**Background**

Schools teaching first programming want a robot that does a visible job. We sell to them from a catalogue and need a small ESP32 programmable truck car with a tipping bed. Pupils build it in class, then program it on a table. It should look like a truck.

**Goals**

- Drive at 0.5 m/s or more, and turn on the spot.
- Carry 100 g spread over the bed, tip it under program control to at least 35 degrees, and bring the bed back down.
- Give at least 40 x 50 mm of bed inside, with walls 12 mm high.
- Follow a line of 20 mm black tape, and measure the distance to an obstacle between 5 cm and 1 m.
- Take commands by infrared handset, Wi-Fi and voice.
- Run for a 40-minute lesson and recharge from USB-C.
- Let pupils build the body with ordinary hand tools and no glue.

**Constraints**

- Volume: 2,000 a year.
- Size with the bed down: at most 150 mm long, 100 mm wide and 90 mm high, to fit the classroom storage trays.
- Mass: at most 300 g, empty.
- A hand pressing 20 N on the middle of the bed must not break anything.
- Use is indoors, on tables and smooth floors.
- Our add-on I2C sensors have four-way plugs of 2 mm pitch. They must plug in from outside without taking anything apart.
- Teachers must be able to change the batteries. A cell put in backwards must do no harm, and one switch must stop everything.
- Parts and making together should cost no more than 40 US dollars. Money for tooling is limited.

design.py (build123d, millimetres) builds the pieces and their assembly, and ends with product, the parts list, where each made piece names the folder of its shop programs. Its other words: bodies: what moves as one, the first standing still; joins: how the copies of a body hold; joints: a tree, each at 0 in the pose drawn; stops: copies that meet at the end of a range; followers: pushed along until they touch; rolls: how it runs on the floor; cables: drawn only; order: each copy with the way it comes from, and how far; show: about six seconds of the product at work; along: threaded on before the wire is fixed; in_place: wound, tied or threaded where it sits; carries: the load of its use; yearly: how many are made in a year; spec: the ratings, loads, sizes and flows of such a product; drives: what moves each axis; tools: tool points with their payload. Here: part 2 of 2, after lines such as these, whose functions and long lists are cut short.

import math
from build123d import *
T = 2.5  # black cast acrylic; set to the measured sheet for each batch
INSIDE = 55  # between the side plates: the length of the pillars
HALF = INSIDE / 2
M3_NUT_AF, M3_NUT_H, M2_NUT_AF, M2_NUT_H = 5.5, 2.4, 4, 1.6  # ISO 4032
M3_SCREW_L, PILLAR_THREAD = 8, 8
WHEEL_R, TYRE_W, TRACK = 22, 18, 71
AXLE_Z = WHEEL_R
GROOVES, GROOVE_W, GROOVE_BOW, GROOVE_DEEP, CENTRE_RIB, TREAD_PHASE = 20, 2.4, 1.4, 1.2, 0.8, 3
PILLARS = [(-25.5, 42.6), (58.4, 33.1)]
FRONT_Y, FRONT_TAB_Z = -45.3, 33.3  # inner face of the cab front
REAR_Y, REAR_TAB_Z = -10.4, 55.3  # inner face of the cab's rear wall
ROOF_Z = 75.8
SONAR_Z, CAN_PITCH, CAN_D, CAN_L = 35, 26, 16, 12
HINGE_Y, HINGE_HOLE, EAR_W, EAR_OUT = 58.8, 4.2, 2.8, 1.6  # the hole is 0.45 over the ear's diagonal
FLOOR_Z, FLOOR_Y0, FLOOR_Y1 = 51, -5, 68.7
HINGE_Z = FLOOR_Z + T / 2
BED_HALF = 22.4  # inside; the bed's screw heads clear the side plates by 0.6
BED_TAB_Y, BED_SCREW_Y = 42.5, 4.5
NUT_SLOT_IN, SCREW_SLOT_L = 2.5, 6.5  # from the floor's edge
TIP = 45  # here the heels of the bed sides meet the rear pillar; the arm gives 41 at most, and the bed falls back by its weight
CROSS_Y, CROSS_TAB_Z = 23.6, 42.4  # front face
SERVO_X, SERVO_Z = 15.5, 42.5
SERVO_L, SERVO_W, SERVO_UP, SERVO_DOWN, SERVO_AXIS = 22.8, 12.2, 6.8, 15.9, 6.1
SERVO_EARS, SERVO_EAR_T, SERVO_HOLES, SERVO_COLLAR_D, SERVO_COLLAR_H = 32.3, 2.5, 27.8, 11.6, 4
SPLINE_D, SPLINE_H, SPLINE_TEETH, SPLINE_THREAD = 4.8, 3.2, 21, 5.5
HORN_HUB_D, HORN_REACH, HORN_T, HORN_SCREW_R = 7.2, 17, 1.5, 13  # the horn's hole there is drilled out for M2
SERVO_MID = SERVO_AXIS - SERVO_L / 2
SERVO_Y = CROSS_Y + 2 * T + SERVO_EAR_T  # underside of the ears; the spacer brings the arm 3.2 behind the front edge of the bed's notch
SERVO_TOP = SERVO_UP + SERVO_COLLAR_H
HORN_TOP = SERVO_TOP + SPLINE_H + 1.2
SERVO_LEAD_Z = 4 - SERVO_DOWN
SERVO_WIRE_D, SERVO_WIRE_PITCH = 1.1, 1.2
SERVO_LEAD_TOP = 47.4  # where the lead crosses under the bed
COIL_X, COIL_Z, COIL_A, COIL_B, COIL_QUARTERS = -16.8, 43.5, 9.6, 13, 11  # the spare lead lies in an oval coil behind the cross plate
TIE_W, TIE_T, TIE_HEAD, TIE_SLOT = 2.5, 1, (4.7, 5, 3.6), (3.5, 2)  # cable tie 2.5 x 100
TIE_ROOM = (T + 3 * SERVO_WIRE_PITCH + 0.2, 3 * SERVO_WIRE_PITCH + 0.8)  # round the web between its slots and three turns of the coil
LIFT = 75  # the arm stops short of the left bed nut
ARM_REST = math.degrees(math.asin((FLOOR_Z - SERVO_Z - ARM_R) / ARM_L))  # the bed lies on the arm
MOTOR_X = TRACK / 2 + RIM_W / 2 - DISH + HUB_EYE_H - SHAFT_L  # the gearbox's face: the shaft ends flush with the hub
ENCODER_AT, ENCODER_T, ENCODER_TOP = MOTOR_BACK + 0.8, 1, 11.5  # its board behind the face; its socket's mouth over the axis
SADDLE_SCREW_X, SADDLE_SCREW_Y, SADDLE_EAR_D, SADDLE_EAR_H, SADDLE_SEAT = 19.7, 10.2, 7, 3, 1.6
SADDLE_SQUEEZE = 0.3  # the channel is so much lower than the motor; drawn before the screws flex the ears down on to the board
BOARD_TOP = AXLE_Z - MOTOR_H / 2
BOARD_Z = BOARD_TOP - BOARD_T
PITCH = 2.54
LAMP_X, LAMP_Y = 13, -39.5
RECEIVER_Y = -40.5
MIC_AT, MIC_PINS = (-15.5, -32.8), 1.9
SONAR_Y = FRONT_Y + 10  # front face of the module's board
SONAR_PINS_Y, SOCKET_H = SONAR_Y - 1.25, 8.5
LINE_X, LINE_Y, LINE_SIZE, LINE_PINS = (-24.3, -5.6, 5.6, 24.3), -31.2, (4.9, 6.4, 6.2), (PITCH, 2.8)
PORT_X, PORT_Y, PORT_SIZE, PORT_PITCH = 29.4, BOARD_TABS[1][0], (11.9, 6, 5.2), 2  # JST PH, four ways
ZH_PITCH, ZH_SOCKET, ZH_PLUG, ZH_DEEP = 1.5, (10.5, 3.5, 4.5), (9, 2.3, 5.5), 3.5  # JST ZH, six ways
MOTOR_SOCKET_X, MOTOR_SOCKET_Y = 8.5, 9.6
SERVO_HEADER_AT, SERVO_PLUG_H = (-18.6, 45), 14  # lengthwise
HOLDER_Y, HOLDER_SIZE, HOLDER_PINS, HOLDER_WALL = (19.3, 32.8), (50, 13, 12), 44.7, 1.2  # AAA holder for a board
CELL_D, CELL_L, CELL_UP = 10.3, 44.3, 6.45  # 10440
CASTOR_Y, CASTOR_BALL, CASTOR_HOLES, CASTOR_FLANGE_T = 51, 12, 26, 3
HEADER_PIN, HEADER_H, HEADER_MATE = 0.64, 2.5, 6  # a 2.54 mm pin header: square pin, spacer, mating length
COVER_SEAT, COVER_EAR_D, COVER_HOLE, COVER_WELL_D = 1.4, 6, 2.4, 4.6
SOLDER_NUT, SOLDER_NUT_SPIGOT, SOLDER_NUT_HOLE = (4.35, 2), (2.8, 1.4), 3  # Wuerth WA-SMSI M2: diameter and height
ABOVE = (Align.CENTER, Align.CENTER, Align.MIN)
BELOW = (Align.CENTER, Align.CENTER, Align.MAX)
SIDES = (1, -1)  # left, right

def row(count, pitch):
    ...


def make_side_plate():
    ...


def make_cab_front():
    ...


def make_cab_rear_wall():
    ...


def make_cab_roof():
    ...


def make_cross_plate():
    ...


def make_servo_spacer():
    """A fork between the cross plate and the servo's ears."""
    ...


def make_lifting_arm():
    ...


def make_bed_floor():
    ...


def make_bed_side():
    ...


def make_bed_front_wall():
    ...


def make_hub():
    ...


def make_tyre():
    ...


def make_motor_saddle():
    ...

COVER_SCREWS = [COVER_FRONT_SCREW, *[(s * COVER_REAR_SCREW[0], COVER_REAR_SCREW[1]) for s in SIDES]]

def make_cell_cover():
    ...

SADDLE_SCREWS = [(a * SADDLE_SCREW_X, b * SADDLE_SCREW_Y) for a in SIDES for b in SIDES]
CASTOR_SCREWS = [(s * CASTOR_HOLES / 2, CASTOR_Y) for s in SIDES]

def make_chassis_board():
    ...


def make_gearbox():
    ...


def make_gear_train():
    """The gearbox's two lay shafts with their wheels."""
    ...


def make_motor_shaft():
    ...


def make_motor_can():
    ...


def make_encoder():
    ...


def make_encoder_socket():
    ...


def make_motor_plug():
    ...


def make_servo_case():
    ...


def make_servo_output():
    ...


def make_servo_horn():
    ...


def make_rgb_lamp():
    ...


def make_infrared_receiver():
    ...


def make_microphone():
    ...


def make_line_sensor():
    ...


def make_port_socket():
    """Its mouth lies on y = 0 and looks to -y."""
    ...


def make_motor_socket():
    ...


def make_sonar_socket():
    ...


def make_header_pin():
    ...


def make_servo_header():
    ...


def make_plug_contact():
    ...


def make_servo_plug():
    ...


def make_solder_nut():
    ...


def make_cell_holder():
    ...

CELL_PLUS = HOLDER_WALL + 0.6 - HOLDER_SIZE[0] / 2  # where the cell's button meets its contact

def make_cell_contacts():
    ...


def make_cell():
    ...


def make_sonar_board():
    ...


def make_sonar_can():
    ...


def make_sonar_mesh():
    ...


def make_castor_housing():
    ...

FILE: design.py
def make_castor_ball():
    with BuildPart() as ball:
        Sphere(CASTOR_BALL / 2)
    return ball.part


# Fasteners

def pan_screw(d, length, head_d, head_h):
    with BuildPart() as screw:
        Cylinder(head_d / 2, head_h, align=ABOVE)
        fillet(screw.edges().sort_by(Axis.Z)[-1], 0.6 * head_h)
        Cylinder(d / 2, length, align=BELOW)
        chamfer(screw.edges().sort_by(Axis.Z)[0], 0.12 * d)
        for plane in (Plane.XZ, Plane.YZ):  # cross recess
            with BuildSketch(plane):
                Polygon((-0.32 * head_d, head_h), (-0.08 * head_d, 0.25 * head_h), (0.08 * head_d, 0.25 * head_h), (0.32 * head_d, head_h), align=None)
            extrude(amount=0.11 * d, both=True, mode=Mode.SUBTRACT)
    return screw.part


def hexagon(d, across, high, deep):
    """Tapped so deep from each end, with its flats across y."""
    with BuildPart() as nut:
        with BuildSketch():
            RegularPolygon(across / 2, 6, major_radius=False)
        extrude(amount=high)
        with Locations((0, 0, 0), (0, 0, high - deep)):
            Cylinder(d / 2, deep, align=ABOVE, mode=Mode.SUBTRACT)
    return nut.part


def make_m3_screw():
    return pan_screw(3, M3_SCREW_L, 5, 2)  # JIS B 1111, small head


def make_m2_screw():
    return pan_screw(2, 8, 4, 1.6)


def make_long_m2_screw():
    return pan_screw(2, 10, 4, 1.6)


def make_short_m2_screw():
    return pan_screw(2, 6, 4, 1.6)


def make_m3_nut():
    return hexagon(3, M3_NUT_AF, M3_NUT_H, M3_NUT_H)


def make_m2_nut():
    return hexagon(2, M2_NUT_AF, M2_NUT_H, M2_NUT_H)


def make_pillar():
    return hexagon(3, M3_NUT_AF, INSIDE, PILLAR_THREAD)


def make_cable_tie():
    """Drawn tight, with its tail cut off; the loop lies across x, and the head hangs under its rear corner."""
    long, high = TIE_ROOM
    with BuildPart() as tie:
        with BuildSketch(Plane.YZ):
            RectangleRounded(long + 2 * TIE_T, high + 2 * TIE_T, TIE_T)
            Rectangle(long, high, mode=Mode.SUBTRACT)
        extrude(amount=TIE_W / 2, both=True)
        with Locations((0, (long + TIE_T) / 2, -high / 2)):
            Box(*TIE_HEAD, align=BELOW)
    return tie.part


# Places

def lengthwise(x):
    """An upright plate from x to x + T."""
    return Location(Plane.YZ.offset(x))


def crosswise(y):
    """An upright plate from y to y + T."""
    return Location(Plane.XZ.offset(-y - T))


def outward(side, x, y, z):
    """z points out of that side of the truck, y up."""
    return Location(Plane((side * x, y, z), x_dir=(0, side, 0), z_dir=(side, 0, 0)))


def on_board(x, y, turn=0):
    return Location((x, y, BOARD_TOP), (0, 0, turn))


def under_board(x, y, turn=0):
    return Location((x, y, BOARD_Z), (0, 0, turn)) * Rot(0, 180, 0)


MOTORS = [outward(s, MOTOR_X, 0, AXLE_Z) for s in SIDES]
WHEELS = [outward(s, TRACK / 2, 0, AXLE_Z) for s in SIDES]
ENCODER_SOCKETS = [m * Location((0, ENCODER_TOP - ZH_SOCKET[2], -ENCODER_AT - ENCODER_T - ZH_SOCKET[1] / 2), (-90, 0, 0)) for m in MOTORS]
MOTOR_SOCKETS = [on_board(s * MOTOR_SOCKET_X, MOTOR_SOCKET_Y, 180) for s in SIDES]
PLUGGED = Pos(0, 0, ZH_SOCKET[2] - ZH_DEEP)
SERVO = Location(Plane((SERVO_X, SERVO_Y, SERVO_Z), x_dir=(1, 0, 0), z_dir=(0, -1, 0)))
HORN = SERVO * Rot(0, 0, 180 - ARM_REST)
SERVO_HOLE_X = [SERVO_MID + x for x in row(2, SERVO_HOLES)]
SONAR = Location(Plane((0, SONAR_Y, SONAR_Z), x_dir=(1, 0, 0), z_dir=(0, -1, 0)))
SERVO_HEADER = on_board(*SERVO_HEADER_AT, 90)
HOLDERS = [under_board(0, y, 180) for y in HOLDER_Y]  # both buttons point to the right

if __name__ == "__main__":
    side_plate, bed_side, hub, tyre, saddle = make_side_plate(), make_bed_side(), make_hub(), make_tyre(), make_motor_saddle()
    gearbox, gear_train, motor_can, encoder, shaft = make_gearbox(), make_gear_train(), make_motor_can(), make_encoder(), make_motor_shaft()
    encoder_socket, motor_socket, motor_plug = make_encoder_socket(), make_motor_socket(), make_motor_plug()
    lamp, line_sensor, port, can, mesh = make_rgb_lamp(), make_line_sensor(), make_port_socket(), make_sonar_can(), make_sonar_mesh()
    holder, contacts, cell = make_cell_holder(), make_cell_contacts(), make_cell()
    short_screw, long_screw, solder_nut = make_short_m2_screw(), make_long_m2_screw(), make_solder_nut()
    header_pin, plug_contact = make_header_pin(), make_plug_contact()
    pillar, m3_screw, m3_nut, m2_screw, m2_nut = make_pillar(), make_m3_screw(), make_m3_nut(), make_m2_screw(), make_m2_nut()
    assembly = Compound(children=[
        Pos(0, 0, BOARD_Z) * make_chassis_board(),  # Chassis board-1
        *[lengthwise(x) * side_plate for x in (HALF, -HALF - T)],  # Side plate
        crosswise(FRONT_Y - T) * make_cab_front(),  # Cab front-1
        crosswise(REAR_Y) * make_cab_rear_wall(),  # Cab rear wall-1
        Pos(0, (FRONT_Y + REAR_Y) / 2, ROOF_Z) * make_cab_roof(),  # Cab roof-1
        crosswise(CROSS_Y) * make_cross_plate(),  # Cross plate-1
        *[outward(1, -HALF, y, z) * pillar for y, z in PILLARS],  # Pillar
        *[outward(s, HALF + T, y, z) * Rot(0, 0, 30) * m3_screw for s in SIDES for y, z in PILLARS],  # Body screw
        Pos(0, 0, FLOOR_Z) * make_bed_floor(),  # Bed floor-1
        *[lengthwise(x) * bed_side for x in (BED_HALF, -BED_HALF - T)],  # Bed side
        crosswise(FLOOR_Y0) * make_bed_front_wall(),  # Bed front wall-1
        *[outward(s, BED_HALF + T, BED_SCREW_Y, HINGE_Z) * m3_screw for s in SIDES],  # Bed screw
        *[outward(s, BED_HALF - NUT_SLOT_IN - M3_NUT_H, BED_SCREW_Y, HINGE_Z) * Rot(0, 0, 90) * m3_nut for s in SIDES],  # Bed nut
        SERVO * Pos(SERVO_MID, 0, SERVO_EAR_T) * make_servo_spacer(),  # Servo spacer-1
        SERVO * make_servo_case(),  # Servo case-1
        HORN * make_servo_output(),  # Servo output-1
        HORN * make_servo_horn(),  # Servo horn-1
        HORN * Pos(0, 0, HORN_TOP) * short_screw,  # Horn screw-1
        HORN * Pos(0, 0, HORN_TOP - HORN_T - T) * make_lifting_arm(),  # Lifting arm-1
        HORN * Pos(HORN_SCREW_R, 0, HORN_TOP) * short_screw,  # Arm screw-1
        HORN * Location((HORN_SCREW_R, 0, HORN_TOP - HORN_T - T - M2_NUT_H), (0, 0, 90)) * m2_nut,  # Arm nut-1
        *[SERVO * Location((x, 0, 0), (180, 0, 0)) * long_screw for x in SERVO_HOLE_X],  # Servo screw
        *[SERVO * Location((x, 0, SERVO_EAR_T + 2 * T), (0, 0, 90)) * m2_nut for x in SERVO_HOLE_X],  # Servo nut
        Pos(COIL_X, CROSS_Y + TIE_ROOM[0] / 2, COIL_Z) * make_cable_tie(),  # Cable tie-1
        *[m * gearbox for m in MOTORS],  # Gearbox
        *[m * gear_train for m in MOTORS],  # Gear train
        *[m * motor_can for m in MOTORS],  # Motor can
        *[m * encoder for m in MOTORS],  # Encoder
        *[place * encoder_socket for place in ENCODER_SOCKETS],  # Encoder socket
        *[m * shaft for m in MOTORS],  # Motor shaft
        *[on_board(0, 0, turn) * Pos(0, 0, SADDLE_SQUEEZE) * saddle for turn in (0, 180)],  # Motor saddle
        *[under_board(x, y) * short_screw for x, y in SADDLE_SCREWS],  # Saddle screw
        *[on_board(x, y) * Pos(0, 0, SADDLE_SQUEEZE + SADDLE_SEAT) * m2_nut for x, y in SADDLE_SCREWS],  # Saddle nut
        *[w * hub for w in WHEELS],  # Hub
        *[w * Rot(0, 0, TREAD_PHASE) * tyre for w in WHEELS],  # Tyre
        Pos(0, CASTOR_Y, BOARD_Z) * make_castor_housing(),  # Castor housing-1
        Pos(0, CASTOR_Y, CASTOR_BALL / 2) * make_castor_ball(),  # Castor ball-1
        *[under_board(x, y) * Pos(0, 0, CASTOR_FLANGE_T) * m2_screw for x, y in CASTOR_SCREWS],  # Castor screw
        *[on_board(x, y, 90) * m2_nut for x, y in CASTOR_SCREWS],  # Castor nut
        SONAR * make_sonar_board(),  # Ultrasonic board-1
        *[SONAR * Pos(x, 0, 0) * can for x in row(2, CAN_PITCH)],  # Ultrasonic can
        *[SONAR * Pos(x, 0, 0) * mesh for x in row(2, CAN_PITCH)],  # Ultrasonic mesh
        on_board(0, SONAR_PINS_Y) * make_sonar_socket(),  # Ultrasonic socket-1
        *[on_board(s * LAMP_X, LAMP_Y) * lamp for s in SIDES],  # RGB lamp
        on_board(0, RECEIVER_Y) * make_infrared_receiver(),  # Infrared receiver-1
        on_board(*MIC_AT) * make_microphone(),  # Microphone-1
        *[under_board(x, LINE_Y) * line_sensor for x in LINE_X],  # Line sensor
        *[under_board(s * PORT_X, PORT_Y, s * 90) * port for s in SIDES],  # Port socket
        *[place * motor_socket for place in MOTOR_SOCKETS],  # Motor socket
        *[place * PLUGGED * motor_plug for place in ENCODER_SOCKETS + MOTOR_SOCKETS],  # Motor plug
        SERVO_HEADER * make_servo_header(),  # Servo header-1
        *[SERVO_HEADER * Pos(x, 0, 0) * header_pin for x in row(3, PITCH)],  # Header pin
        SERVO_HEADER * Pos(0, 0, HEADER_H) * make_servo_plug(),  # Servo plug-1
        *[SERVO_HEADER * Pos(x, 0, HEADER_H) * plug_contact for x in row(3, PITCH)],  # Plug contact
        *[place * holder for place in HOLDERS],  # Cell holder
        *[place * contacts for place in HOLDERS],  # Cell contacts
        *[place * Location((CELL_PLUS + CELL_L, 0, CELL_UP), (0, -90, 0)) * cell for place in HOLDERS],  # Cell
        under_board(0, 0) * make_cell_cover(),  # Cell cover-1
        *[on_board(x, y) * solder_nut for x, y in COVER_SCREWS],  # Cover nut
        *[under_board(x, y) * Pos(0, 0, COVER_SEAT) * short_screw for x, y in COVER_SCREWS],  # Cover screw
    ])


def copies(piece, *numbers):
    return [f"{piece}-{n}" for n in numbers]


def put(names, way, travel=20):
    return {"put": names if isinstance(names, list) else [names], "from": way, "travel": travel}


def acrylic(folder):
    return {"folder": folder, "material": "acrylic", "finish": "#1d1b1b plastic"}


def part(name, material, finish, grams, **more):
    return {"bought": name, "material": material, "finish": finish, "grams": grams, **more}


def thread(male, d, pitch, z0, z1):
    return {"male": male, "d": d, "pitch": pitch, "from": [0, 0, z0], "to": [0, 0, z1]}


def motor_lead(encoder_socket, board_socket):
    """Six wires in an arch from the encoder's plug to the board's, each to the same way: motor, 3.3 V, channel A, channel B, ground, motor."""
    wires = []
    for x in row(6, ZH_PITCH):
        start, end = ((socket * PLUGGED * Pos(x, 0, ZH_PLUG[2])).position for socket in (encoder_socket, board_socket))
        way = Vector(end.X - start.X, end.Y - start.Y).normalized()
        crown = Vector((start.X + end.X) / 2, (start.Y + end.Y) / 2, start.Z + math.dist((start.X, start.Y), (end.X, end.Y)) / 2)
        wires.append({"d": 0.8, "finish": "black plastic", "through": [
            ["chassis", list(start), [0, 0, 1]], ["chassis", list(crown), list(way)],
            ["chassis", [end.X, end.Y, start.Z], [0, 0, -1]], ["chassis", list(end), [0, 0, -1]]]})
    return wires


def servo_lead():
    """The servo's own three wires, 250 long: round its back, across the body under the bed, inward through the tied coil, and down to the plug."""
    x0, y0, bend = SERVO_X + SERVO_AXIS, SERVO_Y - SERVO_LEAD_Z, 4
    coil_y = CROSS_Y + T + COIL_B + 0.1
    way = [(x0, y0, SERVO_Z, [1, 0, 0]), (x0 + bend, y0 + bend, SERVO_Z, [0, 1, 0]), (x0, y0 + 2 * bend, SERVO_Z, [-1, 0, 0]),
           (-2, coil_y + COIL_B, SERVO_LEAD_TOP, [-1, 0, 0])]
    for k in range(2 * COIL_QUARTERS + 1):
        turn, inward = math.radians(90 + 45 * k), SERVO_WIRE_PITCH * k / 8
        a, b = COIL_A - inward, COIL_B - inward
        way.append((COIL_X + a * math.cos(turn), coil_y + b * math.sin(turn), COIL_Z, list(Vector(-a * math.sin(turn), b * math.cos(turn)).normalized())))
    wires = []
    for dz, pin in zip(row(3, SERVO_WIRE_PITCH), row(3, PITCH)):
        end = (SERVO_HEADER * Pos(pin, 0, HEADER_H + SERVO_PLUG_H)).position
        wires.append({"d": SERVO_WIRE_D, "finish": "black plastic", "through": [
            *[["chassis", [x, y, z + dz], heading] for x, y, z, heading in way],
            ["chassis", [end.X + bend, end.Y - 0.5, end.Z + 1.6 * bend + dz], [-0.8, 0.3, -0.6]], ["chassis", list(end), [0, 0, -1]]]})
    return wires


UP, DOWN, LEFT, RIGHT, AHEAD, BEHIND = [0, 0, 1], [0, 0, -1], [1, 0, 0], [-1, 0, 0], [0, -1, 0], [0, 1, 0]
GEARMOTOR = "DC gear motor GA12-N20, 6 V 300 rpm, for 3 to 9 V, 0.4 A stall, with Hall encoder and ZH socket"
WHEEL_UNIT = "robot wheel 44 x 18 for N20 gear motors, ABS hub with 3 mm D bore, rubber tyre"
SERVO_UNIT = "micro servo SG90, 5 V, 0.127 N m, with single horn"
SONAR_UNIT = "ultrasonic ranging module HC-SR04, 3.3 to 5 V, 40 kHz"
CASTOR_UNIT = "ball castor 12 mm, nylon housing with two ears, steel ball"
HOLDER_UNIT = "battery holder 1 x AAA with solder pins and reverse-polarity shoulders"
HEADER_UNIT, PLUG_UNIT = "pin header, male 1x3, 2.54 mm pitch", "servo plug JR, 3 ways"
M3_SCREW = part("pan head screw M3 x 8, small head, cross recess, JIS B 1111, nylon locking patch", "steel", "nickel", 0.6, threads=[thread(True, 3, 0.5, 0, -M3_SCREW_L)])
MOTOR_PARTS = ("Gearbox", "Gear train", "Motor can", "Encoder", "Encoder socket", "Motor shaft")
ON_TOP = ["RGB lamp-1", "RGB lamp-2", "Infrared receiver-1", "Microphone-1", "Ultrasonic socket-1", "Motor socket-1", "Motor socket-2", *copies("Cover nut", 1, 2, 3)]
UNDERNEATH = copies("Line sensor", 1, 2, 3, 4) + copies("Port socket", 1, 2)

product = {
    "name": "ESP32 tipper truck robot",
    "yearly": 2000,
    "pieces": {
        "Side plate": acrylic("side_plate"),
        "Cab front": acrylic("cab_front"),
        "Cab rear wall": acrylic("cab_rear_wall"),
        "Cab roof": acrylic("cab_roof"),
        "Cross plate": acrylic("cross_plate"),
        "Servo spacer": acrylic("servo_spacer"),
        "Lifting arm": acrylic("lifting_arm"),
        "Bed floor": acrylic("bed_floor"),
        "Bed side": acrylic("bed_side"),
        "Bed front wall": acrylic("bed_front_wall"),
        "Chassis board": {"folder": "chassis_board", "material": "FR4", "finish": "black"},
        "Motor saddle": {"folder": "motor_saddle", "material": "ABS", "finish": "white plastic"},  # the stock bracket's ears would stand inside the wheel
        "Cell cover": {"folder": "cell_cover", "material": "ABS", "finish": "black plastic"},
        "Hub": part(WHEEL_UNIT, "ABS", "#fbfbfd plastic", 3.7),
        "Tyre": part(WHEEL_UNIT, "rubber NR", "black rubber", 10),
        "Gearbox": part(GEARMOTOR, "brass", "brass", 2.6),
        "Gear train": part(GEARMOTOR, "steel", "steel", 0.6),
        "Motor can": part(GEARMOTOR, "steel", "zinc steel", 5.8),
        "Encoder": part(GEARMOTOR, "glass epoxy board", "black plastic", 1.8),
        "Encoder socket": part(GEARMOTOR, "nylon", "white plastic", 0.2),
        "Motor shaft": part(GEARMOTOR, "steel", "steel", 1),
        "Servo case": part(SERVO_UNIT, "polycarbonate", "#16227a plastic", 8.3),
        "Servo output": part(SERVO_UNIT, "acetal", "white plastic", 0.3, threads=[thread(False, 2, 0.4, SERVO_TOP + SPLINE_H, SERVO_TOP + SPLINE_H - SPLINE_THREAD)]),
        "Servo horn": part(SERVO_UNIT, "acetal", "white plastic", 0.4),
        "Ultrasonic board": part(SONAR_UNIT, "glass epoxy board", "black plastic", 3.2),
        "Ultrasonic can": part(SONAR_UNIT, "aluminium", "aluminium", 2.2),
        "Ultrasonic mesh": part(SONAR_UNIT, "steel", "#8d877c paint", 0.1),
        "Castor housing": part(CASTOR_UNIT, "nylon", "white plastic", 2),
        "Castor ball": part(CASTOR_UNIT, "bearing steel", "chrome", 7.1),
        "Cell holder": part(HOLDER_UNIT, "polypropylene", "black plastic", 2.4),
        "Cell contacts": part(HOLDER_UNIT, "spring steel, nickel plated", "nickel", 0.3, flexible=True),
        "Cell": part("lithium-ion cell 10440, button top, 3.7 V 350 mAh, 3 A discharge", "steel", "#2f6fc0 plastic", 9),
        "RGB lamp": part("RGB LED WS2812B-V5 5050, 5 V 0.2 W, takes 3.3 V data", "plastic", "#f0ead8 plastic", 0.1),
        "Infrared receiver": part("infrared receiver TSOP38238, 38 kHz", "epoxy", "black plastic", 0.3),
        "Microphone": part("electret microphone 6027 with pins", "aluminium", "#3a3a3a paint", 0.26),
        "Line sensor": part("reflective infrared sensor ITR20001", "plastic", "black plastic", 0.3),
        "Port socket": part("socket JST PH S4B-PH-SM4-TB, 4 ways, side entry", "nylon", "#e6d3b3 plastic", 0.4),
        "Ultrasonic socket": part("socket strip, 4 ways at 2.54 mm, 8.5 mm high", "pbt, glass-filled", "black plastic", 0.2),
        "Motor socket": part("socket JST ZH B6B-ZR, 6 ways, 1 A", "nylon", "white plastic", 0.2),
        "Motor plug": part("plug JST ZHR-6, 6 ways, 1 A", "nylon", "white plastic", 0.2),
        "Servo header": part(HEADER_UNIT, "pbt, glass-filled", "black plastic", 0.06),
        "Header pin": part(HEADER_UNIT, "brass", "gold", 0.04),
        "Servo plug": part(PLUG_UNIT, "nylon", "black plastic", 0.25),
        "Plug contact": part(PLUG_UNIT, "phosphor bronze", "nickel", 0.1),
        "Pillar": part("hexagon standoff M3 x 55, female-female, 5.5 across flats, brass", "brass", "brass", 11.4,
                       threads=[thread(False, 3, 0.5, 0, PILLAR_THREAD), thread(False, 3, 0.5, INSIDE, INSIDE - PILLAR_THREAD)]),
        # The patch keeps these screws, so they are only seated and turned 15 degrees on: 0.02 mm of draw.
        # That is some 130 N and 11 MPa under a body screw's head, and 55 N and 10 MPa on the lips between a bed nut and the bed side, all of it pressure
        "Body screw": M3_SCREW,
        "Bed screw": M3_SCREW,
        "Bed nut": {"bought": "ISO4032 M3"},
        # The M2 screws that go into nuts have a nylon locking patch, which the standard's name doesn't say
        **{f"{use} screw": {"bought": "ISO7045 M2x6"} for use in ("Horn", "Arm", "Saddle", "Cover")},
        "Castor screw": {"bought": "ISO7045 M2x8"},
        "Servo screw": {"bought": "ISO7045 M2x10"},
        **{f"{use} nut": {"bought": "ISO4032 M2"} for use in ("Arm", "Servo", "Saddle", "Castor")},
        "Cover nut": part("solder nut M2, Wuerth WA-SMSI 9774020243, tinned steel", "steel", "zinc steel", 0.2, threads=[thread(False, 2, 0.4, SOLDER_NUT[1], -SOLDER_NUT_SPIGOT[1])]),
        "Cable tie": part("cable tie 2.5 x 100, nylon, 80 N", "pa66", "black plastic", 0.2, flexible=True),
    },
    "bodies": {
        "chassis": ["Chassis board-1"],
        "left wheel": ["Motor shaft-1", "Hub-1", "Tyre-1"],
        "right wheel": ["Motor shaft-2", "Hub-2", "Tyre-2"],
        "arm": ["Servo output-1", "Servo horn-1", "Horn screw-1", "Lifting arm-1", "Arm screw-1", "Arm nut-1"],
        "bed": ["Bed floor-1", "Bed front wall-1", *copies("Bed side", 1, 2), *copies("Bed screw", 1, 2), *copies("Bed nut", 1, 2)],
        "castor ball": ["Castor ball-1"],
    },
    "joins": [
        *[[name, "Chassis board-1", "solder"] for name in [*ON_TOP, *UNDERNEATH, *copies("Header pin", 1, 2, 3), *copies("Cell holder", 1, 2)]],
        *[[f"Hub-{n}", f"Motor shaft-{n}", "press"] for n in (1, 2)],
        ["Cable tie-1", "Cross plate-1", "tie"],
        *[[f"Motor plug-{n}", f"Encoder socket-{n}", "press"] for n in (1, 2)],
        *[[f"Motor plug-{n + 2}", f"Motor socket-{n}", "press"] for n in (1, 2)],  # all plugs hold by their contacts' springs and pull out by hand
        *[[f"Cell-{n}", f"Cell holder-{n}", "snap"] for n in (1, 2)],
        ["Ultrasonic board-1", "Ultrasonic socket-1", "press"],
        *[[f"Plug contact-{n}", f"Header pin-{n}", "press"] for n in (1, 2, 3)],
    ],
    "joints": [
        {"name": "left wheel", "type": "hinge", "on": "chassis", "moves": "left wheel", "at": [MOTOR_X, 0, AXLE_Z], "axis": LEFT},
        {"name": "right wheel", "type": "hinge", "on": "chassis", "moves": "right wheel", "at": [-MOTOR_X, 0, AXLE_Z], "axis": LEFT},
        {"name": "lift", "type": "hinge", "on": "chassis", "moves": "arm", "at": [SERVO_X, SERVO_Y - SERVO_TOP, SERVO_Z], "axis": BEHIND, "range": [0, LIFT]},
        {"name": "tip", "type": "hinge", "on": "chassis", "moves": "bed", "at": [0, HINGE_Y, HINGE_Z], "axis": RIGHT, "range": [0, TIP]},
        {"name": "castor", "type": "hinge", "on": "chassis", "moves": "castor ball", "at": [0, CASTOR_Y, CASTOR_BALL / 2], "axis": LEFT},
    ],
    "stops": [{"joint": "tip", "at": TIP, "between": [name, "Pillar-2"]} for name in copies("Bed side", 1, 2)],
    "followers": [{"joint": "tip", "between": ["Bed floor-1", "Lifting arm-1"], "toward": -1}],
    "drives": [
        *[{"joint": f"{side} wheel", "by": [f"Gearbox-{n}", f"Motor shaft-{n}"], "rated": 0.01, "peak": 0.04, "speed": 2080, "brake": False}
          for n, side in ((1, "left"), (2, "right"))],
        {"joint": "lift", "by": ["Servo case-1", "Servo output-1"], "rated": 0.05, "peak": 0.127, "speed": 430, "brake": False},
    ],
    "tools": [{"on": "Bed floor-1", "at": [0, HINGE_Y - 30, FLOOR_Z + T], "payload_kg": 0.1}],
    "carries": [{"on": ["Bed floor-1"], "newtons": 1}],
    "rolls": {"along": AHEAD, "wheels": [["left wheel", "Tyre-1"], ["right wheel", "Tyre-2"], ["castor", "Castor ball-1"]]},

    # Rails
    #   VBAT 7.4 V, 2 A peak: two 10440 cells in series, each with a 2 A fuse at its plus and a balancer, through the two-cell protector
    #     charged from Type-C through a 9.2 V step-up at 0.18 A, tapering off at 8.4 V, with a thermistor; the charger stays off under 4.4 V, so that it leaves alkaline cells alone
    #     with the switch off, a wake-up resistor from the step-up lifts VBAT over that level once the protector has cut off flat cells
    #   VSW 7.4 V, 8.4 V when full: VBAT behind the slide switch's transistor, which is the stop and cuts every drive
    #   +5V, 2 A: AP63205 step-down from VSW.  +3V3, 0.8 A: AMS1117 from +5V
    # Loads
    #   wheel motors: DRV8848 on VSW, which chops at their rated 0.4 A, through a resettable fuse each that holds 0.125 A and trips at a stall;
    #     wires 1 and 6 of each six-wire lead (1 A a way). The controller ramps them at 2 m/s2; a harder stop dips the nose 7 degrees, on to the skid
    #   encoders: +3V3 and two ESP32 inputs each, wires 2 to 5 of the same leads
    #   servo, 0.7 A at stall: +5V and one ESP32 output, by the three-wire lead to its header
    #   ultrasonic module: +3V3, trigger and echo, in its socket
    #   line sensors, infrared receiver, microphone with speech chip, lamps: on the board
    #   I2C ports: +3V3, like their signals
    "cables": [*motor_lead(ENCODER_SOCKETS[0], MOTOR_SOCKETS[0]), *motor_lead(ENCODER_SOCKETS[1], MOTOR_SOCKETS[1]), *servo_lead()],
    "order": [
        {"group": "board", "steps": [
            {"put": ["Chassis board-1"]},
            put(ON_TOP, UP),
            put(["Servo header-1", *copies("Header pin", 1, 2, 3)], UP),
            put(UNDERNEATH, DOWN),
            *[put([f"Cell holder-{n}", f"Cell contacts-{n}"], DOWN) for n in (1, 2)],
            *[put([f"{piece}-{n}" for piece in MOTOR_PARTS], UP) for n in (1, 2)],
            put(copies("Motor saddle", 1, 2), UP),
            put(copies("Saddle nut", 1, 2, 3, 4), UP),
            put(copies("Saddle screw", 1, 2, 3, 4), DOWN),
            put(["Castor housing-1", "Castor ball-1"], DOWN),
            put(copies("Castor screw", 1, 2), DOWN),
            put(copies("Castor nut", 1, 2), UP),
            put(["Ultrasonic board-1", *copies("Ultrasonic can", 1, 2), *copies("Ultrasonic mesh", 1, 2)], UP, 30),
            put(copies("Motor plug", 1, 2, 3, 4), UP)]},
        {"group": "arm", "steps": [
            {"put": ["Servo horn-1"]},
            put("Lifting arm-1", BEHIND),
            put("Arm screw-1", AHEAD),
            put("Arm nut-1", BEHIND)]},
        {"group": "lift", "steps": [
            {"put": ["Cross plate-1"]},
            put("Servo spacer-1", BEHIND),
            put(["Servo case-1", "Servo output-1"], BEHIND, 30),
            put(copies("Servo screw", 1, 2), BEHIND, 30),
            put(copies("Servo nut", 1, 2), AHEAD),
            # The servo is now powered and held at its bed-down angle, 45 degrees from the end of its 180. The arm goes on at the tooth
            # nearest to level with the cross plate's top edge; the rest, 9 degrees at most, is stored in the controller as a trim
            put("@arm", AHEAD),
            put("Horn screw-1", AHEAD),
            {"put": ["Cable tie-1"], "in_place": "tied"}]},
        {"group": "bed", "steps": [
            {"put": ["Bed floor-1"]},
            put(copies("Bed nut", 1, 2), UP),
            put("Bed side-2", RIGHT),
            put("Bed screw-2", RIGHT),
            put("Bed front wall-1", LEFT, 60),
            put("Bed side-1", LEFT),
            put("Bed screw-1", LEFT)]},
        {"group": "cab", "steps": [
            {"put": ["Cab roof-1"]},
            put("Cab front-1", AHEAD),
            put("Cab rear wall-1", BEHIND)]},
        # The body is built up from its right side plate, which lies flat, so that their weight seats the tabs; the cab is gripped across its two walls
        {"put": ["Side plate-2"]},
        put(copies("Pillar", 1, 2), LEFT),
        put(copies("Body screw", 3, 4), RIGHT),
        put("@board", LEFT, 70),
        {"put": ["@cab"], "path": [[T + 0.05, 0, 0], [0, -60, 0]]},
        put("@lift", LEFT, 70),
        put(["Servo plug-1", *copies("Plug contact", 1, 2, 3)], UP),
        {"put": ["@bed"], "path": [[T + EAR_OUT + 0.1, 0, 0], [0, 0, 45]]},
        put("Side plate-1", LEFT, 30),
        put(copies("Body screw", 1, 2), LEFT),
        put(["Hub-1", "Tyre-1"], LEFT),
        put(["Hub-2", "Tyre-2"], RIGHT),
        put(copies("Cell", 1, 2), DOWN),
        put("Cell cover-1", DOWN),
        put(copies("Cover screw", 1, 2, 3), DOWN),
    ],
    "show": [
        {"move": {"roll": 140}, "seconds": 1.5},
        {"move": {"lift": LIFT}, "seconds": 1.5},
        {"light": True, "seconds": 0.5},
        {"move": {"lift": 0}, "seconds": 1.2},
        {"move": {"roll": 0}, "seconds": 1.5},
    ],
    "spec": {
        "size": [89, 130, 81], "grams": 230, "volts": 7.4,
        "work": [{"drive": "lift", "by": "motor", "out": "tip", "travel": 40, "newtons": 30, "rated": 127}]},  # N mm: 100 g in the middle of the bed
}
